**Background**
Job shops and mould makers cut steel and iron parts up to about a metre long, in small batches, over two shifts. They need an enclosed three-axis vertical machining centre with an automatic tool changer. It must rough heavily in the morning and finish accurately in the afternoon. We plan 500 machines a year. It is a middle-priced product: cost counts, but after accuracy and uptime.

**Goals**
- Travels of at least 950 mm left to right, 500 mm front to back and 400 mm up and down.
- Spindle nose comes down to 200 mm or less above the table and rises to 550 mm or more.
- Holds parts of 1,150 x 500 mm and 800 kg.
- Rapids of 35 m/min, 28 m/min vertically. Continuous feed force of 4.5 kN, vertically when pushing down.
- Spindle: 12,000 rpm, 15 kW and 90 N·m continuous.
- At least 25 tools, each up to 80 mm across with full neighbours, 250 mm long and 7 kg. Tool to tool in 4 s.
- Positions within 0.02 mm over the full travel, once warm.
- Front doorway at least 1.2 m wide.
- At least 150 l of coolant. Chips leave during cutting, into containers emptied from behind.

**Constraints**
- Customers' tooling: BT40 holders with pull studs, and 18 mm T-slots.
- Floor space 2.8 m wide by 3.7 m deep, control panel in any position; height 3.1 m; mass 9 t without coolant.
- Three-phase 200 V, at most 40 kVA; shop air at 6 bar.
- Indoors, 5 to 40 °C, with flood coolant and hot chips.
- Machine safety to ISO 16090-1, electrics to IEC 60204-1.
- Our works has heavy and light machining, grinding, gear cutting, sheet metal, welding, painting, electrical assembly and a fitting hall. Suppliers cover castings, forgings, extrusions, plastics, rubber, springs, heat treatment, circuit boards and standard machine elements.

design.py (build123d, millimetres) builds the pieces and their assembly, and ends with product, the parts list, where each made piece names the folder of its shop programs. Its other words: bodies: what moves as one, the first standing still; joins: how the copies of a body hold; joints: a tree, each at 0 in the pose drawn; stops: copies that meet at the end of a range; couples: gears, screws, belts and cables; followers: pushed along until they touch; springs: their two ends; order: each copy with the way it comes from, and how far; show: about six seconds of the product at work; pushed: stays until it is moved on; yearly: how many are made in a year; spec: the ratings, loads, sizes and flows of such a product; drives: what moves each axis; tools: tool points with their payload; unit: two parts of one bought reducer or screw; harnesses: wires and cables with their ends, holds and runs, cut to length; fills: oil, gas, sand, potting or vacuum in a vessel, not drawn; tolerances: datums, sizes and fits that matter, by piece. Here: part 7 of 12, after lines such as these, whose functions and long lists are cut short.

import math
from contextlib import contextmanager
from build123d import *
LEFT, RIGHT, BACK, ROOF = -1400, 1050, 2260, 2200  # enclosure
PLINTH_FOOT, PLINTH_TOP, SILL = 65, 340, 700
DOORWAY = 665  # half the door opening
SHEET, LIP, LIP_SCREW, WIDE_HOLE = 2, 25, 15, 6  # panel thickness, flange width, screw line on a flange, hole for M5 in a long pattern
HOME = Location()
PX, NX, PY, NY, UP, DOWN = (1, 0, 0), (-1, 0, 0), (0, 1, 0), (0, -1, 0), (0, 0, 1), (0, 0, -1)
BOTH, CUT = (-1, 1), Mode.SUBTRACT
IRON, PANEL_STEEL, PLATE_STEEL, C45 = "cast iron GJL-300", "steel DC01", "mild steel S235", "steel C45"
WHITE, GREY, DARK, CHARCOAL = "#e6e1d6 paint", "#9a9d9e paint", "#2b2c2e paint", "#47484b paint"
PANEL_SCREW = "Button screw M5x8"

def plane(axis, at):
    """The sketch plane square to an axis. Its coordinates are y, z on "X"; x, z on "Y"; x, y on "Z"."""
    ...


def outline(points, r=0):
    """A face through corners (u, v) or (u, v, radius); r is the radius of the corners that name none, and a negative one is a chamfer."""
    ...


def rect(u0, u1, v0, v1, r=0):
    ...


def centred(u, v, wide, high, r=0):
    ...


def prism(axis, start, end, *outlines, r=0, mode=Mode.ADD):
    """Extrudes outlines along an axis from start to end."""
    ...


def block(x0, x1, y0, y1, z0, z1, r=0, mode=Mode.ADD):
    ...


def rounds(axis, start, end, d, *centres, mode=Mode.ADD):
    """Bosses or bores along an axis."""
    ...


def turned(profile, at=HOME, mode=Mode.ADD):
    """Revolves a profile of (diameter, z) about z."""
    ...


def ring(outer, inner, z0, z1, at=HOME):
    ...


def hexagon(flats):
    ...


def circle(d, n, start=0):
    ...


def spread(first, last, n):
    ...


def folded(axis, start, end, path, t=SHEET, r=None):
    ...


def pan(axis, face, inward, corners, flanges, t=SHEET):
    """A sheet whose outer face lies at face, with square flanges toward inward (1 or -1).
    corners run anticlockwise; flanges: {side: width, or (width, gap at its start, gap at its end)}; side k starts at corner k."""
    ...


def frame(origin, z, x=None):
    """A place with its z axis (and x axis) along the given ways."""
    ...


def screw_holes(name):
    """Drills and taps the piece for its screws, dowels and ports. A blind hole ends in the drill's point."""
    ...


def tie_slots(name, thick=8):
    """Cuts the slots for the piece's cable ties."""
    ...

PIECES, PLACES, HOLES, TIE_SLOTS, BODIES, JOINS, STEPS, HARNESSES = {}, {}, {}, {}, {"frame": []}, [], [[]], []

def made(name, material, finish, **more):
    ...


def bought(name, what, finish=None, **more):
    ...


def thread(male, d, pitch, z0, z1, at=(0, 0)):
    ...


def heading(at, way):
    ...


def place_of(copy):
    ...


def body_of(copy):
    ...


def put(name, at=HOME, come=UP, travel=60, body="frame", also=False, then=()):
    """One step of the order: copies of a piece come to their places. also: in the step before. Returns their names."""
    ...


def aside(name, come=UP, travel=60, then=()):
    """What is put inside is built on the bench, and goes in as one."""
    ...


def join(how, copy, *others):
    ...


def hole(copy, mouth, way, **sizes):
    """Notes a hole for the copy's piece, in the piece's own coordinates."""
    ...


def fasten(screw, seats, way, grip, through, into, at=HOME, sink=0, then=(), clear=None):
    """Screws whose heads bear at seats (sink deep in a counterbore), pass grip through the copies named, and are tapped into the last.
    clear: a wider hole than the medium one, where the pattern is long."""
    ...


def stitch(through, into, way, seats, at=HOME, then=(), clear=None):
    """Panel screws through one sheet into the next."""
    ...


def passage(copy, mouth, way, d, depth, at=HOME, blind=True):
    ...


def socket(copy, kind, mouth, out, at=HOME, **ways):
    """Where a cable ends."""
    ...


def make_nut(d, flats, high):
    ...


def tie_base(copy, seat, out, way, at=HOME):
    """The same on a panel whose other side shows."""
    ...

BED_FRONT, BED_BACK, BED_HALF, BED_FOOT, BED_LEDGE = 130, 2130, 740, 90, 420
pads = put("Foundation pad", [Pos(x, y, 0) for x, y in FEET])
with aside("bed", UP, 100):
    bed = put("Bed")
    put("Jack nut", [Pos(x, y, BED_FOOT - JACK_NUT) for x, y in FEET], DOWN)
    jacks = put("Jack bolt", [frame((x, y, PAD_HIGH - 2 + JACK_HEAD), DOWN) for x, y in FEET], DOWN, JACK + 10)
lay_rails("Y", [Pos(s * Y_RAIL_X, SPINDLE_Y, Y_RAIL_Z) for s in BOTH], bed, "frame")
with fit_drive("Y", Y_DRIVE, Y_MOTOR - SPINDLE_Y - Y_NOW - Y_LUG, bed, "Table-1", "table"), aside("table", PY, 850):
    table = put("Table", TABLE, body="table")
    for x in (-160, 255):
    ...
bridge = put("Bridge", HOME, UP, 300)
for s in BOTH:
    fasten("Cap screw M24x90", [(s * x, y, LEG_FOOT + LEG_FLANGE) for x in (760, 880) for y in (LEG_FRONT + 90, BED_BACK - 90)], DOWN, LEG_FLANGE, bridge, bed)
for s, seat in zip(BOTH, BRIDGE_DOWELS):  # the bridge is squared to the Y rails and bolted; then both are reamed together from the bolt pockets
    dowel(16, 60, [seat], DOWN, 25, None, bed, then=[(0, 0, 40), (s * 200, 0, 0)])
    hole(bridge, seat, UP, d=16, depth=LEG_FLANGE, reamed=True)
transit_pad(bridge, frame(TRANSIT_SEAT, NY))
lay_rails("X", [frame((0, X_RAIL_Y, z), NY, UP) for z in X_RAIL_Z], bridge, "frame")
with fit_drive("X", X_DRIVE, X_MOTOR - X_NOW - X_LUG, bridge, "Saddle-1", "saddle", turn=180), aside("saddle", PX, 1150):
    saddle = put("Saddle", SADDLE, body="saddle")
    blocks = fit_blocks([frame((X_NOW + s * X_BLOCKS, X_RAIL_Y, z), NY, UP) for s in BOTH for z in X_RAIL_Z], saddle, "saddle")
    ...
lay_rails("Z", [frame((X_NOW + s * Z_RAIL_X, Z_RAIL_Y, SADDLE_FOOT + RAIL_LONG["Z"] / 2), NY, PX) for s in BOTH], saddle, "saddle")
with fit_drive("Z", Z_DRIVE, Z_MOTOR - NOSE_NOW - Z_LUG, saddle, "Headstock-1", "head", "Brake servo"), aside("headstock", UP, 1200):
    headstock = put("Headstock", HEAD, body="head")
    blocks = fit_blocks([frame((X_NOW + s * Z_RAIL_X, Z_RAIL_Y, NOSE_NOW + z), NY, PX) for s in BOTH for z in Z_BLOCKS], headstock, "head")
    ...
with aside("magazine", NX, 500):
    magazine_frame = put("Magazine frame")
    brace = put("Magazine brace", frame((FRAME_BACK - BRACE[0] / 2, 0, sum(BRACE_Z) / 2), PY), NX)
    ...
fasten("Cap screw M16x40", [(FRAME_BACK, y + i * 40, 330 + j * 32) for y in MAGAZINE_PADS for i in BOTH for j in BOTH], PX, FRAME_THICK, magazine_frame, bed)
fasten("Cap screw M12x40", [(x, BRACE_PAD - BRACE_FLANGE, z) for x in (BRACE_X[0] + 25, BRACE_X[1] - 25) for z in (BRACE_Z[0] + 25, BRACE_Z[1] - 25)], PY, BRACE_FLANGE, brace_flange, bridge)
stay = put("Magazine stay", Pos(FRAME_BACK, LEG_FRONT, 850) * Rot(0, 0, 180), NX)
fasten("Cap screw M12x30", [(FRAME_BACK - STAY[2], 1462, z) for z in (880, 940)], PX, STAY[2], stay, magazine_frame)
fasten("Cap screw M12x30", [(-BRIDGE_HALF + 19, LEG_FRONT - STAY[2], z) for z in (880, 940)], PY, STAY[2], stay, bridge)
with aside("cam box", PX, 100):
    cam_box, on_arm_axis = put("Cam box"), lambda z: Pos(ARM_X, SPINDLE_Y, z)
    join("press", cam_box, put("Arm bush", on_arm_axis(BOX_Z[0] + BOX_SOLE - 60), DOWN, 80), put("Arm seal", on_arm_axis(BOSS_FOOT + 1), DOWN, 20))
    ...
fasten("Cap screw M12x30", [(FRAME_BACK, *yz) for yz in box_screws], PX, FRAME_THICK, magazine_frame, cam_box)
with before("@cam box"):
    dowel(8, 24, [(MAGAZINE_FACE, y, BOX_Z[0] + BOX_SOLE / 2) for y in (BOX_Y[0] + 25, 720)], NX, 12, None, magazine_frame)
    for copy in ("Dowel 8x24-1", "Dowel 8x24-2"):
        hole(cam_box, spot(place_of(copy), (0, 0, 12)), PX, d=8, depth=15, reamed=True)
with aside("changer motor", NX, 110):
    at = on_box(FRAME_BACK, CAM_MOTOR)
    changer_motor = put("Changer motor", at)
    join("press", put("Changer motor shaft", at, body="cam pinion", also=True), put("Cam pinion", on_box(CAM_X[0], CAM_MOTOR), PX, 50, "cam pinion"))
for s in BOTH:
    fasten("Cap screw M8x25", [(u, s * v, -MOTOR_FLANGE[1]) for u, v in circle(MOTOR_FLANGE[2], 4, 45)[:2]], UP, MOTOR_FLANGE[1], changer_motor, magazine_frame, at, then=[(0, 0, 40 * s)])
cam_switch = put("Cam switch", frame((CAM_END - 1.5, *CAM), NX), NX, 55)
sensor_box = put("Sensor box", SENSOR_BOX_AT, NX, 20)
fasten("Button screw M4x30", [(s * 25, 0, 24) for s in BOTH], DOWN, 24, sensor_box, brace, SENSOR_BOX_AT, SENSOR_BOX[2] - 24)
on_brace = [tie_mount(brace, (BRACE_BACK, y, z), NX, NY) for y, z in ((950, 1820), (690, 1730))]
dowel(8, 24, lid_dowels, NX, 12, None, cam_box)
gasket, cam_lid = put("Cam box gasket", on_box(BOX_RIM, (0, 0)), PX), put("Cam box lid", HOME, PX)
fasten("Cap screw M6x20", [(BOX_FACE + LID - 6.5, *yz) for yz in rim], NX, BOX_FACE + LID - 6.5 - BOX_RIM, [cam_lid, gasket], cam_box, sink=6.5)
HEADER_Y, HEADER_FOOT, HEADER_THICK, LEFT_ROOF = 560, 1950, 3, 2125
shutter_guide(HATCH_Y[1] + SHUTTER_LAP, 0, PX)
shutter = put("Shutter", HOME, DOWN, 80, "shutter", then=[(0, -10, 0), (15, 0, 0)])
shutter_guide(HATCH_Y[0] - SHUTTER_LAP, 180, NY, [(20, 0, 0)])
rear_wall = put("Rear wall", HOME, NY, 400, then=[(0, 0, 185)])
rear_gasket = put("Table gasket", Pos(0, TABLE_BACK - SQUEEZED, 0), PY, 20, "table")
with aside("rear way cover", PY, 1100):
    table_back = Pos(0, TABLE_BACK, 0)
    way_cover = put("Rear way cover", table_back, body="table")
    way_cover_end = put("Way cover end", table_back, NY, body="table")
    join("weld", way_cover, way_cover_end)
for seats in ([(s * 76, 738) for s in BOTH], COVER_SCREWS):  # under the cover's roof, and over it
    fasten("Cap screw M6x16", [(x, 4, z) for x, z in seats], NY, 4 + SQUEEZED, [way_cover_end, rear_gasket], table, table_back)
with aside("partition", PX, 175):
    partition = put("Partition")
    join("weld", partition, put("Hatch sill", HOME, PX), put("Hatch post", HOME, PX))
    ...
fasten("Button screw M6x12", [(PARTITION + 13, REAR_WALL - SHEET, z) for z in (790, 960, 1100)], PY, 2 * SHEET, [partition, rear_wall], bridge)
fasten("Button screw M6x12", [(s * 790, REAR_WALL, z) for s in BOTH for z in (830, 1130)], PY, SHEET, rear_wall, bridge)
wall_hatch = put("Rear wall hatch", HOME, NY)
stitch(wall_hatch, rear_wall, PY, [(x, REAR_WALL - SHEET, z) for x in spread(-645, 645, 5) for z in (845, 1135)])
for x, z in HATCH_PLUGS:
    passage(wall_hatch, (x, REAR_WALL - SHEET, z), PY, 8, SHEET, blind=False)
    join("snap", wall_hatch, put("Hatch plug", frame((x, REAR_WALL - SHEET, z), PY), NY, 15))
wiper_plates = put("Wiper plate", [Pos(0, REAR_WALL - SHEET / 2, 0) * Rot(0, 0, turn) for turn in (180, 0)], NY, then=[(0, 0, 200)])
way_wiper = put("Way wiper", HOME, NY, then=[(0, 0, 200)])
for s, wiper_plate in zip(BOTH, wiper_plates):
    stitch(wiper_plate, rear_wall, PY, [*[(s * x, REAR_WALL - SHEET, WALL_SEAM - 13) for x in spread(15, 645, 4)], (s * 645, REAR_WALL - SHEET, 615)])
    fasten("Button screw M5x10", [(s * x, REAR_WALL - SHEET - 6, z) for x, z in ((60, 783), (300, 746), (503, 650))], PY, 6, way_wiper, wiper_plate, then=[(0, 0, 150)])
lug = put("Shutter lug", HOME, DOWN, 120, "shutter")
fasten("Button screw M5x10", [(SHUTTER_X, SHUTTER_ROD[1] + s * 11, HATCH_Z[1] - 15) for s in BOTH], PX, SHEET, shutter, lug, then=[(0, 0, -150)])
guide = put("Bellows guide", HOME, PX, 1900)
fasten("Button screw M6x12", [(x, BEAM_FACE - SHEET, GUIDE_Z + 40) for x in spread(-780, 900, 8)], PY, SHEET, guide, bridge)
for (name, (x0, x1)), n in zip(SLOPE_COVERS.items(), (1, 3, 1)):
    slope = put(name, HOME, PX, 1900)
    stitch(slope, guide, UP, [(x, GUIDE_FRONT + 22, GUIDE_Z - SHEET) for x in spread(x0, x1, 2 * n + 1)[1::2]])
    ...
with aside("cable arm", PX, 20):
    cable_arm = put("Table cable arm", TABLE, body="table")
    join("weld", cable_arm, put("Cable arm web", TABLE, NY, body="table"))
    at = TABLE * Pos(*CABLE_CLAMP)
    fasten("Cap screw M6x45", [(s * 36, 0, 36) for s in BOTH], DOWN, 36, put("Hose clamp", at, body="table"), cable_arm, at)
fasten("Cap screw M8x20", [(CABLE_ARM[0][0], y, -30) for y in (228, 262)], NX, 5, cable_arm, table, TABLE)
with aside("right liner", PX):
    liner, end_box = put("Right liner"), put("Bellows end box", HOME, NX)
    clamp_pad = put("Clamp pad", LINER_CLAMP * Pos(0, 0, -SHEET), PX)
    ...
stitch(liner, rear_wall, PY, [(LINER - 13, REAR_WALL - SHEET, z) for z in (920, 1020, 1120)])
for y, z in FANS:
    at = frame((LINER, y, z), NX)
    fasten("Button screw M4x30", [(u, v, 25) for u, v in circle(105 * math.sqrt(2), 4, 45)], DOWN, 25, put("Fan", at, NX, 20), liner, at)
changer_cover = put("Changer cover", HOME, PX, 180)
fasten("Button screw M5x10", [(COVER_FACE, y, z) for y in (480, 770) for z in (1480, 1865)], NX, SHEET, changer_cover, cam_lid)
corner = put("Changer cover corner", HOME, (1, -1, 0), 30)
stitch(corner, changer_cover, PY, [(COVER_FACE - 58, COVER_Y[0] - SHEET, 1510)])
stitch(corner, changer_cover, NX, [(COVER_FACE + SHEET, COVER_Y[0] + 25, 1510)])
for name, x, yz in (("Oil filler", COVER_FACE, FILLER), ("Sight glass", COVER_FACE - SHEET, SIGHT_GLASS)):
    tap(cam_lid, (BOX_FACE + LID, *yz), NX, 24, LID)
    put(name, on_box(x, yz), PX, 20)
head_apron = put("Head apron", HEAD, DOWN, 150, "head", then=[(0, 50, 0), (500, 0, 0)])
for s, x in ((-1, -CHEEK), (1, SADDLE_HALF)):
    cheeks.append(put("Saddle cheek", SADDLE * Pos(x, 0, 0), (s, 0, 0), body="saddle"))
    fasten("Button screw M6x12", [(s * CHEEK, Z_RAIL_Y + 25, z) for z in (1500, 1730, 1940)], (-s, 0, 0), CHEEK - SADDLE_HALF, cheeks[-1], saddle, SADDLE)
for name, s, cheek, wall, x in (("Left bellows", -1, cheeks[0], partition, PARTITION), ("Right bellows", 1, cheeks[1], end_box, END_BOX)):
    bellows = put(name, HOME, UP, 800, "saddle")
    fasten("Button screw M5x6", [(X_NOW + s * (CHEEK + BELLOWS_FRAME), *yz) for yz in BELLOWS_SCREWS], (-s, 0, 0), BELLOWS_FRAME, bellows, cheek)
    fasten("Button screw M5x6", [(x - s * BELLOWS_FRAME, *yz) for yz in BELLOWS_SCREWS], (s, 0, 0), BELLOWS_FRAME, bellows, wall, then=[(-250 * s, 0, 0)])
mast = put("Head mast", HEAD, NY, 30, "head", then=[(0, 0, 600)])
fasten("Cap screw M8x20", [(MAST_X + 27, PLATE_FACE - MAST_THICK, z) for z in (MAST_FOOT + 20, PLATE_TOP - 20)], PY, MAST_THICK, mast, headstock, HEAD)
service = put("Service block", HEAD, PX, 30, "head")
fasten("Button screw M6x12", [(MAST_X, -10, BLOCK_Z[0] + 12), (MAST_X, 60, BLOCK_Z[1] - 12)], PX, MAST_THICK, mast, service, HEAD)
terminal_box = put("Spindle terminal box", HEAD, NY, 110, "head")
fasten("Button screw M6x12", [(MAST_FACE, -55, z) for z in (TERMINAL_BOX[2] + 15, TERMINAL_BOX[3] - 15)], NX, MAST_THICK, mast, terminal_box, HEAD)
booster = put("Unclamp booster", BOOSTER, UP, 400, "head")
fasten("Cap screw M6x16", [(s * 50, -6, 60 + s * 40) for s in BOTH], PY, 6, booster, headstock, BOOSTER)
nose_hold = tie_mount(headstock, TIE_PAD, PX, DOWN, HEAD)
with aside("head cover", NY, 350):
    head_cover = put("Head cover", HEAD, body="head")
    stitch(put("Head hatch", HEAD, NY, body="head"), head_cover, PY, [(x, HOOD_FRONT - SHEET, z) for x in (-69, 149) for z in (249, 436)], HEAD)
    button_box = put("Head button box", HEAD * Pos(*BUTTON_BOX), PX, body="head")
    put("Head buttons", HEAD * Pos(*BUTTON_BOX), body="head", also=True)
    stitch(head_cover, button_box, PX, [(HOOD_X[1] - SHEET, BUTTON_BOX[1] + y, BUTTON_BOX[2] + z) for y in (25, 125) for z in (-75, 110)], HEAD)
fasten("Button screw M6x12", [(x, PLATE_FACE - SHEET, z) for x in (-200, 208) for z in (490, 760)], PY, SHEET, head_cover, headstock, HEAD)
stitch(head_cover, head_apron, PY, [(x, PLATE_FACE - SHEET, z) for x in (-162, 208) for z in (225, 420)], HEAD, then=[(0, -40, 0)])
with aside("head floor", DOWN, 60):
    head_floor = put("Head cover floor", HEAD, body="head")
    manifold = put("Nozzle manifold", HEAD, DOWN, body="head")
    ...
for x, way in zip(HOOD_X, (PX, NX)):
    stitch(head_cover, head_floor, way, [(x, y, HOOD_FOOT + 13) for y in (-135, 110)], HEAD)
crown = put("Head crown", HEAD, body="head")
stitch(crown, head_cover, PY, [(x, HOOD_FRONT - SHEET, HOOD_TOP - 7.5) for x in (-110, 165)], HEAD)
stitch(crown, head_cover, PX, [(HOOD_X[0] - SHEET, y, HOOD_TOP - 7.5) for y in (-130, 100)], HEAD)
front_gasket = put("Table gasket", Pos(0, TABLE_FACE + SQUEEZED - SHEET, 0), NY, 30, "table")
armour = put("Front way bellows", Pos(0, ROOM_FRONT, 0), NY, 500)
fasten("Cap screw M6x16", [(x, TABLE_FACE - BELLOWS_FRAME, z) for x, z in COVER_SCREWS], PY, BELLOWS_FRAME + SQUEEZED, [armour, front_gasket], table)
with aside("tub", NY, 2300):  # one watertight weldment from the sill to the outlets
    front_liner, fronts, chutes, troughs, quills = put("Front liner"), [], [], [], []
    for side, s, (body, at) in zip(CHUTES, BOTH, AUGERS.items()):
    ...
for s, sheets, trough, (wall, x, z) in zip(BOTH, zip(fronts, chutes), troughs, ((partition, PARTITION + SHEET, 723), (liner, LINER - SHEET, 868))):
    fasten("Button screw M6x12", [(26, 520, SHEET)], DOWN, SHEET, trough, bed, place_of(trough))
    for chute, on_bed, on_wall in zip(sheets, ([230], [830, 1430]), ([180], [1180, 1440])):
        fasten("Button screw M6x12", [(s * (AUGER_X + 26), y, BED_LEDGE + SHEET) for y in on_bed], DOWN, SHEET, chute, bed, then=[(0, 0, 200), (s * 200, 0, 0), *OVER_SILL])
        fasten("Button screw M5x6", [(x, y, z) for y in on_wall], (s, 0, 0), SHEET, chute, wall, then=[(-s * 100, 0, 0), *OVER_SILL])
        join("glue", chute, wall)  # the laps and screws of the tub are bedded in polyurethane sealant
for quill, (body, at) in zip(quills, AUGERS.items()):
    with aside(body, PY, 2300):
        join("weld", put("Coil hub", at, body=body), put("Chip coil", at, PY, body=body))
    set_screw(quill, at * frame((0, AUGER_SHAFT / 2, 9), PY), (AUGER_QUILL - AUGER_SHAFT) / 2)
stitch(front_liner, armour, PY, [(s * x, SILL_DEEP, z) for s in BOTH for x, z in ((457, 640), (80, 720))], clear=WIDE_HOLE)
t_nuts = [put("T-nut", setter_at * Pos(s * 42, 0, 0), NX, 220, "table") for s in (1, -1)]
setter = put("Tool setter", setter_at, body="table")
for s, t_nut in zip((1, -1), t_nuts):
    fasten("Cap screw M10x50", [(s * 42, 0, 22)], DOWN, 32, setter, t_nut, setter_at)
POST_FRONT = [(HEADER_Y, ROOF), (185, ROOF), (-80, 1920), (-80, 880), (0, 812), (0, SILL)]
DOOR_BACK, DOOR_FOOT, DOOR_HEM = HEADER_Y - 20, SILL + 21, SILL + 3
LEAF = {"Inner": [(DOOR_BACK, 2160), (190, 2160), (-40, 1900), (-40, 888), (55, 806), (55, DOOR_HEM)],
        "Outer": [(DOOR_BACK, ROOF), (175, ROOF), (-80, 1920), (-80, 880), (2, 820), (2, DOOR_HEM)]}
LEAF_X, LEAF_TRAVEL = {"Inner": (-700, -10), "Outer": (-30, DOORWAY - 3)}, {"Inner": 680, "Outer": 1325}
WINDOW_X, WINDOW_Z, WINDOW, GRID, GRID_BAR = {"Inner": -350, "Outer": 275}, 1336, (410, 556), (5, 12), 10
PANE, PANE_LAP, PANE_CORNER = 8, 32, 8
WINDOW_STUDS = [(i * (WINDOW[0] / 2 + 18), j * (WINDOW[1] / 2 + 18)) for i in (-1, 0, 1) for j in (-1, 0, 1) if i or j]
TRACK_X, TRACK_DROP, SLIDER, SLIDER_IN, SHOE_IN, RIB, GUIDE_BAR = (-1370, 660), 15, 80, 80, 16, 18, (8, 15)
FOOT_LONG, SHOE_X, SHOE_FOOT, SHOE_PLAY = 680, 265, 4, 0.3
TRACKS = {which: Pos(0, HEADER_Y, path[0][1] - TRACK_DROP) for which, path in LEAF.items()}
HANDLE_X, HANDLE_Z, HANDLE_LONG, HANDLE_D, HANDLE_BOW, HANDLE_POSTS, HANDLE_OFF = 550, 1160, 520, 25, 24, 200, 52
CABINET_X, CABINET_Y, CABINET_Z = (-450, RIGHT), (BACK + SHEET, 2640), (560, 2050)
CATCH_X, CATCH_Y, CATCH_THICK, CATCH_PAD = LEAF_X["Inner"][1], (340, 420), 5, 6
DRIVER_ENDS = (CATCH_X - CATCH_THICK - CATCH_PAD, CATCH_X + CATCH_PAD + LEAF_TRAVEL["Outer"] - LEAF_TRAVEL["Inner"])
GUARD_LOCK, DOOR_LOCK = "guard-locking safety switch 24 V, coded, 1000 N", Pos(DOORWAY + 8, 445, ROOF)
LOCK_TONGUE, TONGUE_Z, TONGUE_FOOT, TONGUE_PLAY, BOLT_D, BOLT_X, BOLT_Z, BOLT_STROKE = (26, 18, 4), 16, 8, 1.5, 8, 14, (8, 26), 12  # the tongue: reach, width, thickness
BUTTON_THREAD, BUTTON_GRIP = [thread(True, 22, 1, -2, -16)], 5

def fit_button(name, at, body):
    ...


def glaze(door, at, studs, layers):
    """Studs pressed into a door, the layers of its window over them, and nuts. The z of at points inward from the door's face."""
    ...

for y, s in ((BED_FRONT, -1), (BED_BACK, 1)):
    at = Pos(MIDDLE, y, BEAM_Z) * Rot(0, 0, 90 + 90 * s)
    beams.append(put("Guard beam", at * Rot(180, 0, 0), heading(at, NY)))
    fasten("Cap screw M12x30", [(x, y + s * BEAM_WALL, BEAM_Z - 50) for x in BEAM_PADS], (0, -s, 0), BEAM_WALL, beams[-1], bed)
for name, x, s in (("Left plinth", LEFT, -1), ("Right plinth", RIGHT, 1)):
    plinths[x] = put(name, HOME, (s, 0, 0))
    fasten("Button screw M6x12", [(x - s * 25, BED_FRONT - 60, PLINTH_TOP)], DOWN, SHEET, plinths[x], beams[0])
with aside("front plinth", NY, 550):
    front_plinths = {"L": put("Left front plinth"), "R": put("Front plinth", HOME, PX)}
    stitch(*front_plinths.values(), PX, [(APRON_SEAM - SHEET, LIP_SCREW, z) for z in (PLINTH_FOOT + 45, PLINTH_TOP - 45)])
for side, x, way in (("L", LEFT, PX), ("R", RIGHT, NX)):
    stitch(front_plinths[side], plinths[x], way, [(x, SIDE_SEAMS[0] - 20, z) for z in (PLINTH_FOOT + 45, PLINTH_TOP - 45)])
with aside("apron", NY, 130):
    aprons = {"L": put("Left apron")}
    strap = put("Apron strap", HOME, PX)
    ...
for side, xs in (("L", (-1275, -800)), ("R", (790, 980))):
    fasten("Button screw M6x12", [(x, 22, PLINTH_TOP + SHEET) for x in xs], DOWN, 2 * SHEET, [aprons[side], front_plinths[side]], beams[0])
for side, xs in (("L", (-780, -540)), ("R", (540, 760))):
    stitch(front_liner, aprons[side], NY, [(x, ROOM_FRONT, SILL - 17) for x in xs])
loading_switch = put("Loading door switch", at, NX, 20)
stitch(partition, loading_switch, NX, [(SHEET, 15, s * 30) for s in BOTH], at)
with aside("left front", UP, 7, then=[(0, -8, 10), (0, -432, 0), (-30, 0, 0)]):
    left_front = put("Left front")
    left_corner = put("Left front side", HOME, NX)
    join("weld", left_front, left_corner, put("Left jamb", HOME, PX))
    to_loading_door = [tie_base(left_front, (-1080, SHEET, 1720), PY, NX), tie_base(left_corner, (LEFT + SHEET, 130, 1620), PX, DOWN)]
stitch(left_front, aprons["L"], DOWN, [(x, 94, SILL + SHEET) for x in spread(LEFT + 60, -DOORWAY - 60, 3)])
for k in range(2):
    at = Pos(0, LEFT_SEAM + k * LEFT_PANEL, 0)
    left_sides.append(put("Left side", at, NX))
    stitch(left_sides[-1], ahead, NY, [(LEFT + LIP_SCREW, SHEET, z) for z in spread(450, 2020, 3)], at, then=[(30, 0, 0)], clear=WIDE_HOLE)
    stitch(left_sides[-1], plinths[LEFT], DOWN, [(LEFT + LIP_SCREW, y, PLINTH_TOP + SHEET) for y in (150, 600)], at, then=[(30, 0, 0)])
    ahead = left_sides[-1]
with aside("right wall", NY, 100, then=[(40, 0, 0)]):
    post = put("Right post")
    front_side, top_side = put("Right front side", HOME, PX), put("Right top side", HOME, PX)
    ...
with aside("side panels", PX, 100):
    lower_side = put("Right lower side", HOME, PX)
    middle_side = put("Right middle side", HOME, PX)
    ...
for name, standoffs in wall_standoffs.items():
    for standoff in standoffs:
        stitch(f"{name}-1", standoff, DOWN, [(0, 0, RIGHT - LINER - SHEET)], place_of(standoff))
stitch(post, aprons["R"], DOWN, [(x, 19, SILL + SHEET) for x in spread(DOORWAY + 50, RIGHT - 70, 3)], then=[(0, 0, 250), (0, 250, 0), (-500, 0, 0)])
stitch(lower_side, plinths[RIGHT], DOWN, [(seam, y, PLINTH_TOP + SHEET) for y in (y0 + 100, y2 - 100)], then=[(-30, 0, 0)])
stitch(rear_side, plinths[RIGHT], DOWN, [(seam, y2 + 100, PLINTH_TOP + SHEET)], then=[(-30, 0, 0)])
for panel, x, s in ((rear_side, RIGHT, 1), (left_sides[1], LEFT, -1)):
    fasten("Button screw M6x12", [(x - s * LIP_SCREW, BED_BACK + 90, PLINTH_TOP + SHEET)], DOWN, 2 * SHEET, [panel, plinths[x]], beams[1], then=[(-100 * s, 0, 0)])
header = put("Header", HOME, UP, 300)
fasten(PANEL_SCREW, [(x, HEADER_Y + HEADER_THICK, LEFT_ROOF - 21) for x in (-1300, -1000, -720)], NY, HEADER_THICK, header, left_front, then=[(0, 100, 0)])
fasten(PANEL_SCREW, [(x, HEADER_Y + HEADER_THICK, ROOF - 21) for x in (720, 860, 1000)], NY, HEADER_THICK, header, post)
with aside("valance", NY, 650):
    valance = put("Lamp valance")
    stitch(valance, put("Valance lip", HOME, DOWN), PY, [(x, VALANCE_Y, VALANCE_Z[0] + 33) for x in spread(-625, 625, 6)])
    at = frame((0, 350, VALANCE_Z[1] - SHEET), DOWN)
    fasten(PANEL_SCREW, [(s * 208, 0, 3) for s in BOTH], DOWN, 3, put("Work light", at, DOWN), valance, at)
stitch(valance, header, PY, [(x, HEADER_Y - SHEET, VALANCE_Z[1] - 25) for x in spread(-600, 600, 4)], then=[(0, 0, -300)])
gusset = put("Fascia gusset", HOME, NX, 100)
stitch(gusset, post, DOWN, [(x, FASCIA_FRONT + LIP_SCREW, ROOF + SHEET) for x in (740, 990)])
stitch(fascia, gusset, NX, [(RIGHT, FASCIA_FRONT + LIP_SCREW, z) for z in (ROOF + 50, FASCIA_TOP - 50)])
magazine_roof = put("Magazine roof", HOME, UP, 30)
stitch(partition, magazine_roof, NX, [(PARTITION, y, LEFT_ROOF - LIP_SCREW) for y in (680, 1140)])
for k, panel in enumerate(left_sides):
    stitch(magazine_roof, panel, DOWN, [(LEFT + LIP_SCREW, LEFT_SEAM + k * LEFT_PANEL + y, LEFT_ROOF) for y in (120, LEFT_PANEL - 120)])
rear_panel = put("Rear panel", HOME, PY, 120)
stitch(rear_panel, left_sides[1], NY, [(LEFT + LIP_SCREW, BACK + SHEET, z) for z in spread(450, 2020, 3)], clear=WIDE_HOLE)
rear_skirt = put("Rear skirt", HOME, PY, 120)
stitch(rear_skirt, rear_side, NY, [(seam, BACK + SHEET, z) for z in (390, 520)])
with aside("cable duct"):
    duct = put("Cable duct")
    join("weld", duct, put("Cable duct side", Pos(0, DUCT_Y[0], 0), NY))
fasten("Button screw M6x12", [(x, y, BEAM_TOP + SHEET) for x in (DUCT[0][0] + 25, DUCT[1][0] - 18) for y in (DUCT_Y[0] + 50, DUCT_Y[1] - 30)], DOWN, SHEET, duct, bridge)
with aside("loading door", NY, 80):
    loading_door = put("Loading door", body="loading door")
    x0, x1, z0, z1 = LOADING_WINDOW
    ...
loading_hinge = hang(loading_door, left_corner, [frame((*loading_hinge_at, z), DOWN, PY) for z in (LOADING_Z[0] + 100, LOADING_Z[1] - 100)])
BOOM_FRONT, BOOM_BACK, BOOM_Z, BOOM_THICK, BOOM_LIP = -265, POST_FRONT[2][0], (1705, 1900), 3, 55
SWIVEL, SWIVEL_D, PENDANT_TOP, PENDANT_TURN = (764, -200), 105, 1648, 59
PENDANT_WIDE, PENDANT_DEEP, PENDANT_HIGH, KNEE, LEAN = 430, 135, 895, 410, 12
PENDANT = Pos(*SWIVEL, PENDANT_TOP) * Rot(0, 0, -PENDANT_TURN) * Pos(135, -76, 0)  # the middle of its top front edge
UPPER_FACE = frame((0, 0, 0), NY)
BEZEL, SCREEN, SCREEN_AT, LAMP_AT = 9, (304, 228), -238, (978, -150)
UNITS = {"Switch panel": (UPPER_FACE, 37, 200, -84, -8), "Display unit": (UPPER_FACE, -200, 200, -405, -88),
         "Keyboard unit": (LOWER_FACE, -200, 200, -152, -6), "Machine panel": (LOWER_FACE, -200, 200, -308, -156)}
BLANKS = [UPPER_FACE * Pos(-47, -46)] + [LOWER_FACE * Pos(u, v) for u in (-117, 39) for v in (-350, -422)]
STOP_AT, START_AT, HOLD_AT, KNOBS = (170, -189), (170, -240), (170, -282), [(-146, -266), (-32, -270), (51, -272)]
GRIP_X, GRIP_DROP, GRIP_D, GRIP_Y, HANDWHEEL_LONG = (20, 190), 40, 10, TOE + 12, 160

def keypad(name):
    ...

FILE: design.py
@bought("Machine panel keys", "machine operating panel 24 V with three override switches", "#c9c9c6 plastic", grams=120)
def make_machine_panel_keys():
    return keypad("Machine panel")


@bought("Start button", "push button 22, green, make contact", "#1f9a56 plastic", grams=40, threads=BUTTON_THREAD)
def make_start_button():
    with BuildPart() as p:
        turned([(0, -35), (22, -35), (22, 0), (30, 0), (30, 9), (24, 9), (24, 13, 2), (0, 13)])
    return p.part


@bought("Hold button", "push button 22, red, break contact", "#d8261e plastic", grams=40, threads=BUTTON_THREAD)
def make_hold_button():
    return make_start_button()


@bought("Blank plate", "blanking plate for option panels 150 x 68", "#55565a plastic", grams=60)
def make_blank_plate():
    with BuildPart() as p:
        prism("Z", 0, BEZEL + 3, centred(0, 0, 150, 68, 2))
        prism("Z", BEZEL + 1.5, BEZEL + 3, centred(0, 0, 142, 60, 2), mode=CUT)
        screw_holes("Blank plate")
    return p.part


@bought("Small blank plate", "blanking plate for option panels 72 x 76", "#55565a plastic", grams=35)
def make_small_blank_plate():
    with BuildPart() as p:
        prism("Z", 0, BEZEL, centred(0, 0, 72, 76, 2))
        screw_holes("Small blank plate")
    return p.part


@bought("Pendant grip", "bow handle 170 x 10, tapped M5", "chrome", grams=140)
def make_pendant_grip():
    with BuildPart() as p:
        with BuildLine(Plane.XZ) as bow:
            FilletPolyline((GRIP_X[0], 0), (GRIP_X[0], -GRIP_DROP), (GRIP_X[1], -GRIP_DROP), (GRIP_X[1], 0), radius=15)
        sweep(Pos(GRIP_X[0], 0) * Face(Wire.make_circle(GRIP_D / 2)), bow.line)
        screw_holes("Pendant grip")
    return p.part


def hook(half):
    """An open hook over the pendant's grip."""
    r = GRIP_D / 2
    prism("X", -half, half, [(-r - 5, -30), (-r, -30), (-r, r, r - 0.01), (r, r, r - 0.01), (r, -8), (r + 4, -8), (r + 4, r + 4, 8), (-r - 5, r + 4, 8)])


@bought("Handwheel", "hand-held pulse generator 100 steps, 24 V, with axis and step switches", "#77746c plastic", grams=450)
def make_handwheel():
    with BuildPart() as p:
        hook(12)
        prism("Y", -16, 18, centred(0, -78, 70, 110, 8))
        rounds("Y", -30, -16, 56, (0, -96))
        rounds("Y", -28, -16, 16, (-17, -45), (17, -45))
        rounds("Y", -42, -30, 9, (-12, -84))
        rounds("Z", -HANDWHEEL_LONG, -133, 12)
    return p.part


@bought("Air gun", "air blow gun with long nozzle and coiled hose", "#2b4a8c plastic", grams=160)
def make_air_gun():
    with BuildPart() as p:
        hook(6)
        prism("X", -11, 11, [(-36, 20), (-36, -20), (-12, -110), (12, -110), (-8, -25), (-9, 20)], r=4)
    return p.part


@bought("Air gun nozzle", "air blow gun with long nozzle and coiled hose", "chrome", grams=40)
def make_air_gun_nozzle():
    with BuildPart() as p:
        ring(8, 5, 20, 260, Pos(0, -27, 0))
    return p.part


HOSE_D, COIL_D, COIL_TURNS, COIL_LONG, COIL_X = 8, 56, 9, 490, -110


@bought("Coiled hose", "air blow gun with long nozzle and coiled hose", "black rubber", grams=180)
def make_coiled_hose():
    with BuildPart() as p:
        top = GRIP_DROP - 12
        coil = Edge.make_helix(COIL_LONG / COIL_TURNS, COIL_LONG, COIL_D / 2, (COIL_X, 30, top - COIL_LONG))
        tail = Edge.make_spline([(0, 0, -110), (-10, 0, -480), (-45, -5, top - COIL_LONG - 30), coil @ 0], [DOWN, coil % 0])
        for path in (tail, coil):
            sweep(Plane(path @ 0, z_dir=path % 0) * Face(Wire.make_circle(HOSE_D / 2)), path, is_frenet=path is coil)
        with Locations(coil @ 0):
            Sphere(HOSE_D * 0.7)
        rounds("Z", top - 9, GRIP_DROP, 18, (COIL_X + COIL_D / 2, 30))
    return p.part


def grommet(bore, seat, grip):
    with BuildPart() as p:
        turned([(bore, -3), (seat + 6, -3, 1), (seat + 6, 0), (seat, 0), (seat, grip), (seat + 1.6, grip), (seat - 0.5, grip + 4), (bore, grip + 4)])
    return p.part


ARM_GROMMET, CORD_GRIP = (22, 27, SHEET + BOOM_THICK), (6, 12, SHEET)  # bore, hole, sheet
GROMMET_AT, CORD_GRIP_AT = frame((1023, BOOM_BACK + SHEET, 1840), NY), PENDANT * Pos(150, 40, -PENDANT_HIGH)


@bought("Grommet", "open grommet 22 for hole 27", "black rubber", material="rubber EPDM")
def make_grommet():
    return grommet(*ARM_GROMMET)


@bought("Cord grip", "snap-in strain relief bush 6 for hole 12", "black rubber", material="TPE")
def make_cord_grip():
    return grommet(*CORD_GRIP)


with aside("pendant arm", NY):
    boom, boom_floor, boom_top = put("Pendant arm"), put("Pendant arm floor", HOME, DOWN), put("Pendant arm top")
    join("weld", boom, boom_floor, boom_top)
    in_boom = tie_base(boom, (890, BOOM_FRONT + BOOM_THICK, 1830), PY, NX)
    at = Pos(*LAMP_AT, BOOM_Z[1])
    lamp = put("Lamp base", at)
    put("Lamp tiers", at, also=True)
    fasten("Button screw M5x10", [(u, v, -BOOM_THICK) for u, v in circle(44, 3)], UP, BOOM_THICK, boom_top, lamp, at, then=[(-60, 0, -60)])
    swivel_at = Pos(*SWIVEL, BOOM_Z[0]) * Rot(0, 0, -PENDANT_TURN)
    swivel = put("Swivel", swivel_at * Rot(0, 0, 120), DOWN)
    neck = put("Swivel neck", swivel_at * Rot(0, 0, 120), body="pendant", also=True)
    fasten("Button screw M6x12", [(u, v, BOOM_THICK) for u, v in circle(86, 4, 45)], DOWN, BOOM_THICK, boom_floor, swivel, swivel_at, then=[(40, 0, 60)])
fasten("Button screw M6x12", [(x, POST_FRONT[2][0] + SHEET, z) for x in (DOORWAY + 40, RIGHT - 40) for z in spread(BOOM_Z[0] + 22, BOOM_Z[1] - 22, 3)], NY, SHEET, post, boom,
       then=[(0, 250, 0), (0, 0, -300), (-500, 0, 0)])
for copy in (post, boom):
    passage(copy, (0, 0, 0), UP, *ARM_GROMMET[1:], GROMMET_AT, blind=False)
join("snap", boom, put("Grommet", GROMMET_AT, PY, 20, then=[(-150, 0, 0), (0, 250, 0), (0, 0, -300), (-500, 0, 0)]))
with aside("pendant", DOWN):
    shell = put("Pendant shell", PENDANT, body="pendant")
    for x, side in ((-PENDANT_WIDE / 2, NX), (PENDANT_WIDE / 2 - SHEET, PX)):
        join("weld", shell, put("Pendant side", PENDANT * Pos(x, 0, 0), heading(PENDANT, side), body="pendant"))
    for name, (face, u0, u1, v0, v1) in UNITS.items():
        at = PENDANT * face
        unit = put(name, at, heading(at, UP), body="pendant")
        for part in [f"{name} keys"] + ["Display screen"] * (name == "Display unit"):
            put(part, at, body="pendant", also=True)
        fasten("Button screw M4x5", [(u, v, -SHEET) for u in (u0 + 8, u1 - 7) for v in (v0 + 12, v1 - 12)], UP, SHEET, shell, unit, at,
               then=[heading(at, (0, -30 * (v1 > -LIP and face is UPPER_FACE), -50))], clear=4.8)
    for name, uv in (("Emergency stop", STOP_AT), ("Start button", START_AT), ("Hold button", HOLD_AT)):
        fit_button(name, at * Pos(*uv, BEZEL), "pendant")
    for at in (PENDANT * place for place in BLANKS):
        fasten("Button screw M4x5", [(s * 60, 0, -SHEET) for s in BOTH], UP, SHEET, shell, put("Blank plate", at, heading(at, UP), body="pendant"), at, then=[heading(PENDANT, (0, 260, 0))])
    at = PENDANT * UPPER_FACE * Pos(-164, -46)
    fasten("Button screw M4x6", [(0, s * 31, 3) for s in BOTH], DOWN, 3, put("Small blank plate", at, heading(at, UP), body="pendant"), shell, at, BEZEL - 3)
    in_pendant = [tie_base("Pendant side-1", (SHEET - PENDANT_WIDE / 2, 90, z), PX, DOWN, PENDANT) for z in (-210, -500)]
    passage(shell, (0, 0, 0), UP, *CORD_GRIP[1:], CORD_GRIP_AT, blind=False)
    join("snap", shell, put("Cord grip", CORD_GRIP_AT, DOWN, 15, "pendant"))
    grip_at = PENDANT * Pos(0, GRIP_Y, -PENDANT_HIGH)
    grip = put("Pendant grip", grip_at, DOWN, body="pendant")
    fasten("Button screw M5x10", [(x, 0, SHEET) for x in GRIP_X], DOWN, SHEET, shell, grip, grip_at, then=[heading(PENDANT, (0, 260, 60))])
fasten("Button screw M6x12", [(u, v, PENDANT_TOP - BOOM_Z[0] - SHEET) for u, v in circle(86, 4, 45)], UP, SHEET, shell, neck, swivel_at, then=[(0, 0, -30), (450, 0, 0)])
unhook = {"travel": 16, "then": [heading(PENDANT, (0, -80, 0))]}
join("rests", grip, put("Handwheel", grip_at * Pos(GRIP_X[1] - 45, 0, -GRIP_DROP), body="pendant", **unhook))
gun_at = grip_at * Pos(GRIP_X[0] + 30, 0, -GRIP_DROP)
join("rests", grip, put("Air gun", gun_at, body="pendant", **unhook))
put("Air gun nozzle", gun_at, body="pendant", also=True)
put("Coiled hose", gun_at, DOWN, 40, "pendant")


def door_stop(which, x, slider):
    stop = put("Door stop", TRACKS[which] * Pos(x, 0, 0), NY, 20)
    fasten("Button screw M5x16", [(x, -13, 0)], PY, 13, [stop, tracks[which]], header, TRACKS[which])
    return [slider, stop]


# The leaves run onto their tracks from the left, once the pendant's arm is screwed on from inside.
tracks, sliders = {}, {}
for which, at in TRACKS.items():
    tracks[which] = put("Door track", at, NX, 2100)
    fasten(PANEL_SCREW, [(x, -3, 0) for x in (-1150, -800, -450, -180, 200, 450)], PY, 3, tracks[which], header, at)
shut_stops = {w: door_stop(w, LEAF_X[w][1] - SLIDER_IN + SLIDER / 2 + 10, f"Door slider-{2 * k + 2}") for k, w in enumerate(LEAF)}

with aside("doors", NX, 2100):
    for which, path in LEAF.items():
        body, (x0, x1), at = f"{which.lower()} door", LEAF_X[which], TRACKS[which]
        with aside(body, NY, 90, then=[(0, 0, 10)]):
            door = put(f"{which} door", body=body)
            join("weld", door, put(f"{which} door rib", Pos(x0, 0, 0), NX, 20, body), put("Inner door rib" if which == "Inner" else "Outer door stile", Pos(x1 - 3, 0, 0), PX, 20, body))
            join("weld", door, put("Door catch", body=body) if which == "Inner" else put("Door driver", HOME, DOWN, 40, body))
            glaze(door, frame((WINDOW_X[which], path[2][0], WINDOW_Z), PY), WINDOW_STUDS, [("Window gasket", SHEET), ("Window pane", PANE), ("Window frame", SHEET)])
            for x in (x0 + SLIDER_IN, x1 - SLIDER_IN):
                slider = put("Door slider", at * Pos(x, 0, 0), PY, 20, body)
                sliders.setdefault(which, slider)
                stitch(door, slider, PY, [(x + s * 25, DOOR_BACK - HEADER_Y - SHEET, 0) for s in BOTH], at, then=[(0, 0, -40)])
            foot = put("Door foot", Pos((x0 + x1) / 2, path[-1][0], 0), PY, 40, body)
            join("weld", door, foot)
            for under in (place_of(foot) * Pos(s * SHOE_X, SHOE_IN, SILL) for s in BOTH):
                fasten("Button screw M4x6", [(s * 15, 0, DOOR_FOOT - SILL + SHEET) for s in BOTH], DOWN, SHEET, foot, put("Door shoe", under, DOWN, 20, body), under)
            if which == "Outer":
                for x, way in zip(DRIVER_ENDS, (PX, NX)):
                    join("glue", "Door driver-1", put("Driver pad", frame((x, sum(CATCH_Y) / 2, ROOF - 21), way), way, 10, body))
                posts = [(HANDLE_X, path[2][0], HANDLE_Z + s * HANDLE_POSTS) for s in BOTH]
                put("Handle post", [frame(q, NY) for q in posts], NY, 20, body)
                handle = put("Door handle", Pos(HANDLE_X, path[2][0] - HANDLE_OFF, HANDLE_Z), NY, 20, body)
                fasten("Cap screw M6x55", [(x, y + SHEET, z) for x, y, z in posts], NY, HANDLE_OFF - 8 + SHEET, door, handle)
                striker = put("Door striker", body=body)
                fasten(PANEL_SCREW, [(x1 - 22, y, ROOF + 3) for y in (445, 512)], DOWN, 3, striker, door)
                fasten("Button screw M5x10", [(x1 - 3, DOOR_LOCK.position.Y + s * 15, ROOF + TONGUE_Z) for s in BOTH], PX, 3, striker, put("Door tongue", DOOR_LOCK, PX, 20, body))
STEPS[-1][-1]["aside"] = {door_lock[1]: [0, 0, BOLT_STROKE]}  # the lock's hand release holds its bolt back
open_stops = {w: door_stop(w, LEAF_X[w][0] + SLIDER_IN - LEAF_TRAVEL[w] - SLIDER / 2 - 10, sliders[w]) for w in LEAF}

# ======================================================================== Cabinet, tank and services
CABINET_LIP, BEARERS, MOUNTING_PLATE, DEVICE_TAB = 30, (-330, 800), 3, 3.5
CABINET_MIDDLE = sum(CABINET_X) / 2
PLATE_Y = CABINET_Y[0] + SHEET + MOUNTING_PLATE
ENTRY_Y, ENTRY_HIGH, ENTRY_PLAY, SIDE_ENTRY_Y, SIDE_ENTRY_Z = PLATE_Y + 100, 20, 3, 2520, (640, 1280)
DOOR_FACE, DOOR_WIDE, DOOR_MIDDLE, LATCH_IN, LATCH_Z, POST_WIDE, POST_SCREW = CABINET_Y[1] + CABINET_LIP, (CABINET_X[1] - CABINET_X[0]) / 2 - 2, sum(CABINET_Z) / 2, 59, 420, 80, 22
# A welded rim and a flange of the post stand round each opening. They carry a bulb seal, which the door's face presses from 11 to 8 before its edges meet the body.
DOOR_RIM, RIM_R, SEAL_CLIP, SEAL_PRESS = 20, 10, 9, 0.5
RIM_X, RIM_Z = (CABINET_X[1] - CABINET_X[0]) / 2 - CABINET_LIP + 8, (CABINET_Z[1] - CABINET_Z[0]) / 2 - CABINET_LIP + 8
VENT, ROOF_VENT, ROOF_FAN, DOOR_VENTS = 292, (340, 190), (810, 2517), [(375, -520), (375, -160)]  # cut-outs; 700 m3/h carry off the 2 kW of the drives at 9 K
DIN_X, DIN_Z, DIN_RAIL = (375, 1000), 1150, (35, 15, 2.3)  # EN 60715, TH 35-15
TRUNK_X, TRUNK_Z, TRUNK, TRUNK_WALL, TRUNK_PITCH = (-400, 1000), 1390, 80, 2.5, 25
POWER_Y, MAINS_BORE, MAINS_D = PLATE_Y + 115, 36, 42.5  # the plane of the heavy wires, in front of the duct
TANK_X, TANK_Y, TANK_Z = (-900, 1035), (2215, 2655), (30, 290)
PANS, PAN_WIDE, PAN_Y, PAN_DEEP = (-415, 325), 560, (2268, 2620), 112  # the pans slide out to the rear on the baffles, under the hoods
PUMP_AT, STAND_X, STAND_TOP = (-805, 2480), (LEFT, -920), 420


@made("Cabinet bearer", PLATE_STEEL, DARK)
def make_cabinet_bearer():
    with BuildPart() as p:
        folded("Z", 800, 1680, [(70, CABINET_Y[0]), (0, CABINET_Y[0]), (0, BED_BACK), (70, BED_BACK)], 6, 8)
        tie_slots("Cabinet bearer")
        screw_holes("Cabinet bearer")
    return p.part


@made("Cabinet body", PANEL_STEEL, DARK)
def make_cabinet_body():
    with BuildPart() as p:
        (x0, x1), (y0, y1) = CABINET_X, CABINET_Y
        folded("Z", CABINET_Z[0] + SHEET, CABINET_Z[1] - SHEET, [(x0 + CABINET_LIP, y1), (x0, y1), (x0, y0), (x1, y0), (x1, y1), (x1 - CABINET_LIP, y1)])
        screw_holes("Cabinet body")
    return p.part


@made("Cabinet post", PANEL_STEEL, DARK)
def make_cabinet_post():
    with BuildPart() as p:
        pan("Y", CABINET_Y[1], 1, centred(CABINET_MIDDLE, DOOR_MIDDLE, POST_WIDE, 2 * RIM_Z + 20), dict.fromkeys((1, 3), (DOOR_RIM, 10, 10)))
        screw_holes("Cabinet post")
    return p.part


@made("Cabinet rim", PANEL_STEEL, DARK)
def make_cabinet_rim():
    with BuildPart() as p:
        folded("Y", 0, DOOR_RIM, [(POST_WIDE / 2, -RIM_Z), (RIM_X, -RIM_Z), (RIM_X, RIM_Z), (POST_WIDE / 2, RIM_Z)], r=RIM_R)
    return p.part


@bought("Cabinet seal", "edge seal with 11 mm top bulb and adhesive channel for 2 mm sheet, vulcanised ring 4260 long", "black rubber", material="rubber NBR", grams=420)
def make_cabinet_seal():
    def layer(y0, y1, inside, outside, mode=Mode.ADD):
        near = POST_WIDE / 2 - SHEET
        inner, outer = (outline([(near - by, -RIM_Z - by, 0), (RIM_X + by, -RIM_Z - by), (RIM_X + by, RIM_Z + by), (near - by, RIM_Z + by, 0)], RIM_R + SHEET + by) for by in (inside, outside))
        extrude(plane("Y", y0) * Face(outer.outer_wire(), [inner.outer_wire()]), amount=y1 - y0, dir=PY, mode=mode)

    with BuildPart() as p:
        layer(DOOR_RIM - SEAL_CLIP, DOOR_RIM + 2, -SHEET - 2, 2)
        layer(DOOR_RIM + 2, CABINET_LIP - SHEET + SEAL_PRESS, -SHEET - 4, 4)
        layer(DOOR_RIM - SEAL_CLIP, DOOR_RIM, -SHEET, 0, CUT)
    return p.part


def cabinet_end(name, *openings):
    with BuildPart() as p:
        pan("Z", 0, 1, rect(CABINET_X[0] - CABINET_MIDDLE, CABINET_X[1] - CABINET_MIDDLE, *CABINET_Y), {2: (CABINET_LIP, CABINET_LIP + 1, CABINET_LIP + 1)})
        for opening in openings:
            prism("Z", 0, SHEET, opening, mode=CUT)
        screw_holes(name)
    return p.part


@made("Cabinet end", PANEL_STEEL, DARK)
def make_cabinet_end():
    return cabinet_end("Cabinet end")


@made("Cabinet roof", PANEL_STEEL, DARK)
def make_cabinet_roof():
    return cabinet_end("Cabinet roof", centred(CABINET_MIDDLE - ROOF_FAN[0], ROOF_FAN[1], *ROOF_VENT, 5))


@bought("Cable entry", "split cable entry rail with clamping grommets, IP54", "black plastic", grams=1100)
def make_cable_entry():
    with BuildPart() as p:
        block(CABINET_X[0] + 50, CABINET_X[1] - 50, ENTRY_Y - 22, ENTRY_Y + 22, CABINET_Z[1], CABINET_Z[1] + ENTRY_HIGH, r=6)
        screw_holes("Cable entry")
    return p.part


@bought("Side entry", "split cable entry rail with clamping grommets, IP54, short", "black plastic", grams=500)
def make_side_entry():
    with BuildPart() as p:
        prism("X", CABINET_X[0] - ENTRY_HIGH, CABINET_X[0], rect(SIDE_ENTRY_Y - 22, SIDE_ENTRY_Y + 22, *SIDE_ENTRY_Z, 6))
        screw_holes("Side entry")
    return p.part


@bought("Mains gland", "cable gland M63 x 1.5", "nickel", material="brass C360", threads=[thread(True, 63, 1.5, 0, -12)])
def make_mains_gland():
    with BuildPart() as p:
        turned([(0, -12), (63, -12, -1), (63, 40, 6), (0, 40)])
        for z0, z1 in ((0, 8), (14, 30)):
            prism("Z", z0, z1, hexagon(68))
        rounds("Z", -12, 40, MAINS_D, mode=CUT)
    return p.part


bought("Gland nut", "lock nut M63 x 1.5 for cable glands", "nickel", material="brass C360", threads=[thread(False, 63, 1.5, 0, 6)])


def cabinet_door(name, *openings):
    with BuildPart() as p:
        half = (CABINET_Z[1] - CABINET_Z[0]) / 2 - 8
        pan("Y", CABINET_LIP, -1, rect(0, DOOR_WIDE, -half, half), dict.fromkeys(range(4), CABINET_LIP) | {1: CABINET_LIP - 3 * SHEET})
        for opening in openings:
            prism("Y", CABINET_LIP - SHEET, CABINET_LIP, opening, mode=CUT)
        screw_holes(name)
    return p.part


@made("Cabinet door", PANEL_STEEL, DARK)
def make_cabinet_door():
    return cabinet_door("Cabinet door", *[centred(*place, VENT, VENT) for place in DOOR_VENTS])


@made("Switch door", PANEL_STEEL, DARK)
def make_switch_door():
    return cabinet_door("Switch door")


for name in ("Cabinet hinge", "Cabinet hinge leaf"):
    bought(name, "weld-on friction hinge 56 x 50 with stop at 90 degrees", DARK, material=PLATE_STEEL)


@bought("Latch housing", "quarter-turn latch 22 with slotted insert and cam", "chrome", grams=50)
def make_latch_housing():
    with BuildPart() as p:
        turned([(12, -18), (28, -18, -1), (28, -SHEET), (22.04, -SHEET), (22.04, 4, -1), (16, 4), (16, -4), (12, -4)])
        prism("Z", -22, -18, rect(2, 6.5, 6.2, 8.5), rect(-8.5, -6.2, -6.5, -2))  # stops
    return p.part


@bought("Latch cam", "quarter-turn latch 22 with slotted insert and cam", "zinc steel", grams=60)
def make_latch_cam():
    with BuildPart() as p:
        grip = -CABINET_LIP
        turned([(0, grip), (11.9, grip), (11.9, -4), (15.9, -4), (15.9, 3), (0, 3)])
        block(-9.5, 0, -2, 2, -22, -18.05)
        block(-35, 9, -9, 9, grip - 4, grip, r=4)
        block(-8, 8, -1, 1, -1, 3, mode=CUT)
    return p.part


@bought("Door filter", "snap-in inlet filter 323, IP54", "#8d9094 plastic", grams=900)
def make_door_filter():
    with BuildPart() as p:
        half = VENT / 2 - 0.1
        prism("Z", 0, 24, centred(0, 0, 323, 323, 8))
        prism("Z", -20, 0, centred(0, 0, 2 * half, 2 * half, 4))
        prism("Y", -30, 30, *[[(s * half, -SHEET), (s * (half + 0.7), -SHEET), (s * half, -SHEET - 6)] for s in BOTH])
        prism("Z", -20, 4, centred(0, 0, 2 * half - 4, 2 * half - 4, 2), mode=CUT)
        prism("Z", 14, 24, *[centred(0, y, 290, 10) for y in spread(-136, 136, 18)], mode=CUT)
    return p.part


@bought("Cabinet fan", "roof fan 420 x 240, 24 V 95 W, 900 m3/h, IP54", "#8d9094 plastic", grams=4500)
def make_cabinet_fan():
    with BuildPart() as p:
        prism("Z", 0, 6, centred(0, 0, 420, 240, 8))
        prism("Z", 0, 110, centred(0, 0, 370, 220, 8))
        prism("Z", 0, 106, centred(0, 0, *ROOF_VENT, 5), mode=CUT)
        prism("Y", 0, 110, *[centred(0, z, 330, 12) for z in spread(25, 93, 5)], mode=CUT)
        prism("X", -185, 185, *[centred(0, z, 170, 12) for z in spread(25, 93, 5)], mode=CUT)
        rounds("Z", -20, 106, 64)
        for k in range(7):
            add(Rot(0, 0, 360 * k / 7) * Pos(58, 0, 55) * Box(60, 2, 70, mode=Mode.PRIVATE))
        screw_holes("Cabinet fan")
    return p.part


@bought("Main switch handle", "door-coupled rotary handle 75 for the main breaker, lockable", "#c0281e plastic", grams=250)
def make_main_switch_handle():
    with BuildPart() as p:
        prism("Z", 0, 12, centred(0, 0, 75, 75, 6))
        turned([(20, -25), (28, -25), (28, 12), (60, 12), (60, 22, 3), (0, 22), (0, -5), (20, -5)])
        prism("Z", 22, 45, centred(0, 10, 16, 85, 7))
        screw_holes("Main switch handle")
    return p.part


def earth_stud(copy, seat, out, way):
    """A stud pressed through a sheet, and its nut. Returns where a ring terminal lies under that."""
    at, body = frame(seat, out, way), body_of(copy)
    hole(copy, seat, heading(at, DOWN), d=5, depth=SHEET)
    stud = put("Stud M5x20", at * Pos(0, 0, -SHEET), heading(at, DOWN), 25, body)
    join("press", copy, stud)
    put("Nut M5", at * Pos(0, 0, 0.8), heading(at, UP), 20, body)
    return socket(stud, "ring M5", (0, 0, 0), PX, at, row=UP)


@made("Mounting plate", "galvanised steel DX51D", "zinc steel")
def make_mounting_plate():
    with BuildPart() as p:
        prism("Y", PLATE_Y - MOUNTING_PLATE, PLATE_Y, rect(CABINET_X[0] + 40, CABINET_X[1] - 40, CABINET_Z[0] + 40, CABINET_Z[1] - 40, 5))
        screw_holes("Mounting plate")
    return p.part


# name: rating, width, height, depth, grams, places (x, z) on the mounting plate
DEVICES = {"Main breaker": ("moulded-case breaker and isolator 3 x 125 A with door shaft", 105, 165, 135, 2000, [(660, 830)]),
           "Line reactor": ("line reactor with filter 3 x 110 A", 220, 200, 170, 19000, [(340, 800)]),
           "Main contactor": ("contactor 3 x 115 A, coil 24 V", 120, 160, 140, 2500, [(285, 1130)]),
           "Supply module": ("regenerative supply module 200 V 37 kW", 200, 380, 280, 14000, [(285, 1700)]),
           "Spindle drive": ("spindle drive 22 kW with safe torque off", 200, 380, 280, 14000, [(500, 1700)]),
           "Servo drive": ("servo drive 4 kW with safe torque off", 100, 380, 280, 6000, [(x, 1700) for x in (780, -350, 665)]),  # X, Y, Z
           "Magazine drive": ("servo drive 750 W with safe torque off", 70, 380, 280, 4000, [(-225, 1700)]),
           "Changer inverter": ("inverter 200 V 750 W with brake relay and safe torque off", 80, 160, 150, 1200, [(-125, 1700)]),
           "Coil starters": ("two reversing starters 200 V 1 A with overload relays, coils 24 V", 110, 90, 125, 900, [(900, 1750)]),
           "Pump starters": ("two starters 200 V, 2 A and 6 A, with overload relays, coils 24 V", 100, 90, 125, 800, [(-350, 1000)]),
           "Controller": ("CNC controller with inputs and outputs, 24 V 80 W", 240, 300, 180, 5000, [(-100, 1100)]),
           "Power supply": ("power supply 200 V to 24 V 600 W", 100, 130, 130, 1500, [(125, DIN_Z)])}
# name: rating, width, height, depth, grams, x on the rail
RAIL_DEVICES = {"Safety relay": ("safety controller 24 V for stop buttons and doors, two channels", 100, 100, 115, 450, 438),
                "Fuse terminals": ("six fused distribution terminals 24 V, 2 to 10 A, with feed-in", 140, 80, 75, 400, 563),
                "Branch breakers": ("four circuit breakers 3 x 10 A on a comb busbar, each with an earth terminal on the rail", 216, 90, 78, 1500, 750),
                "Earth terminals": ("earth terminals to 35 mm2, bonded to the rail", 130, 70, 70, 500, 925)}
for name, (rating, *_, grams, _) in (DEVICES | RAIL_DEVICES).items():
    bought(name, rating, "#8d9094 plastic", grams=grams)

# Units over 10 kg hang by their corners on four clinch studs, whose heads lie behind the plate.
DEVICE_STUDS = {name: [frame((x + i * (wide / 2 - 25), PLATE_Y, z + j * (high / 2 + 10)), PY) for x, z in places for i in BOTH for j in BOTH]
                for name, (_, wide, high, _, grams, places) in DEVICES.items() if grams > 10000}
bought("Device stud", "STUD M6x16")
bought("Device nut", "ISO7040 M6")


def make_device_stud():
    with BuildPart() as p:
        turned([(0, 0), (6, 0), (6, 16, -0.6), (0, 16)])
    return p.part


def make_device_nut():
    with BuildPart() as p:
        add(make_nut(6, 10, 5.2))
        turned([(6, 5.2), (9.4, 5.2), (9.4, 7, -0.7), (6, 7)])
    return p.part


def wall_unit(name, wide, high, deep, tab=3):
    """A unit with a mounting tab above and below."""
    with BuildPart() as p:
        prism("Z", 0, deep, centred(0, 0, wide, high, 3))
        prism("Z", 0, tab, centred(0, 0, wide, high + 40, 3))
        screw_holes(name)
    return p.part


def make_device(name):
    wide, high, deep = DEVICES[name][1:4]
    with BuildPart() as p:
        add(wall_unit(name, wide, high, deep, DEVICE_TAB))
        prism("Z", deep - 2, deep, centred(0, 0, wide - 20, high - 30, 3), mode=CUT)
        if name == "Main breaker":
            prism("Z", deep - 2, DOOR_FACE - PLATE_Y - 8, centred(0, 0, 8, 8))
    return p.part
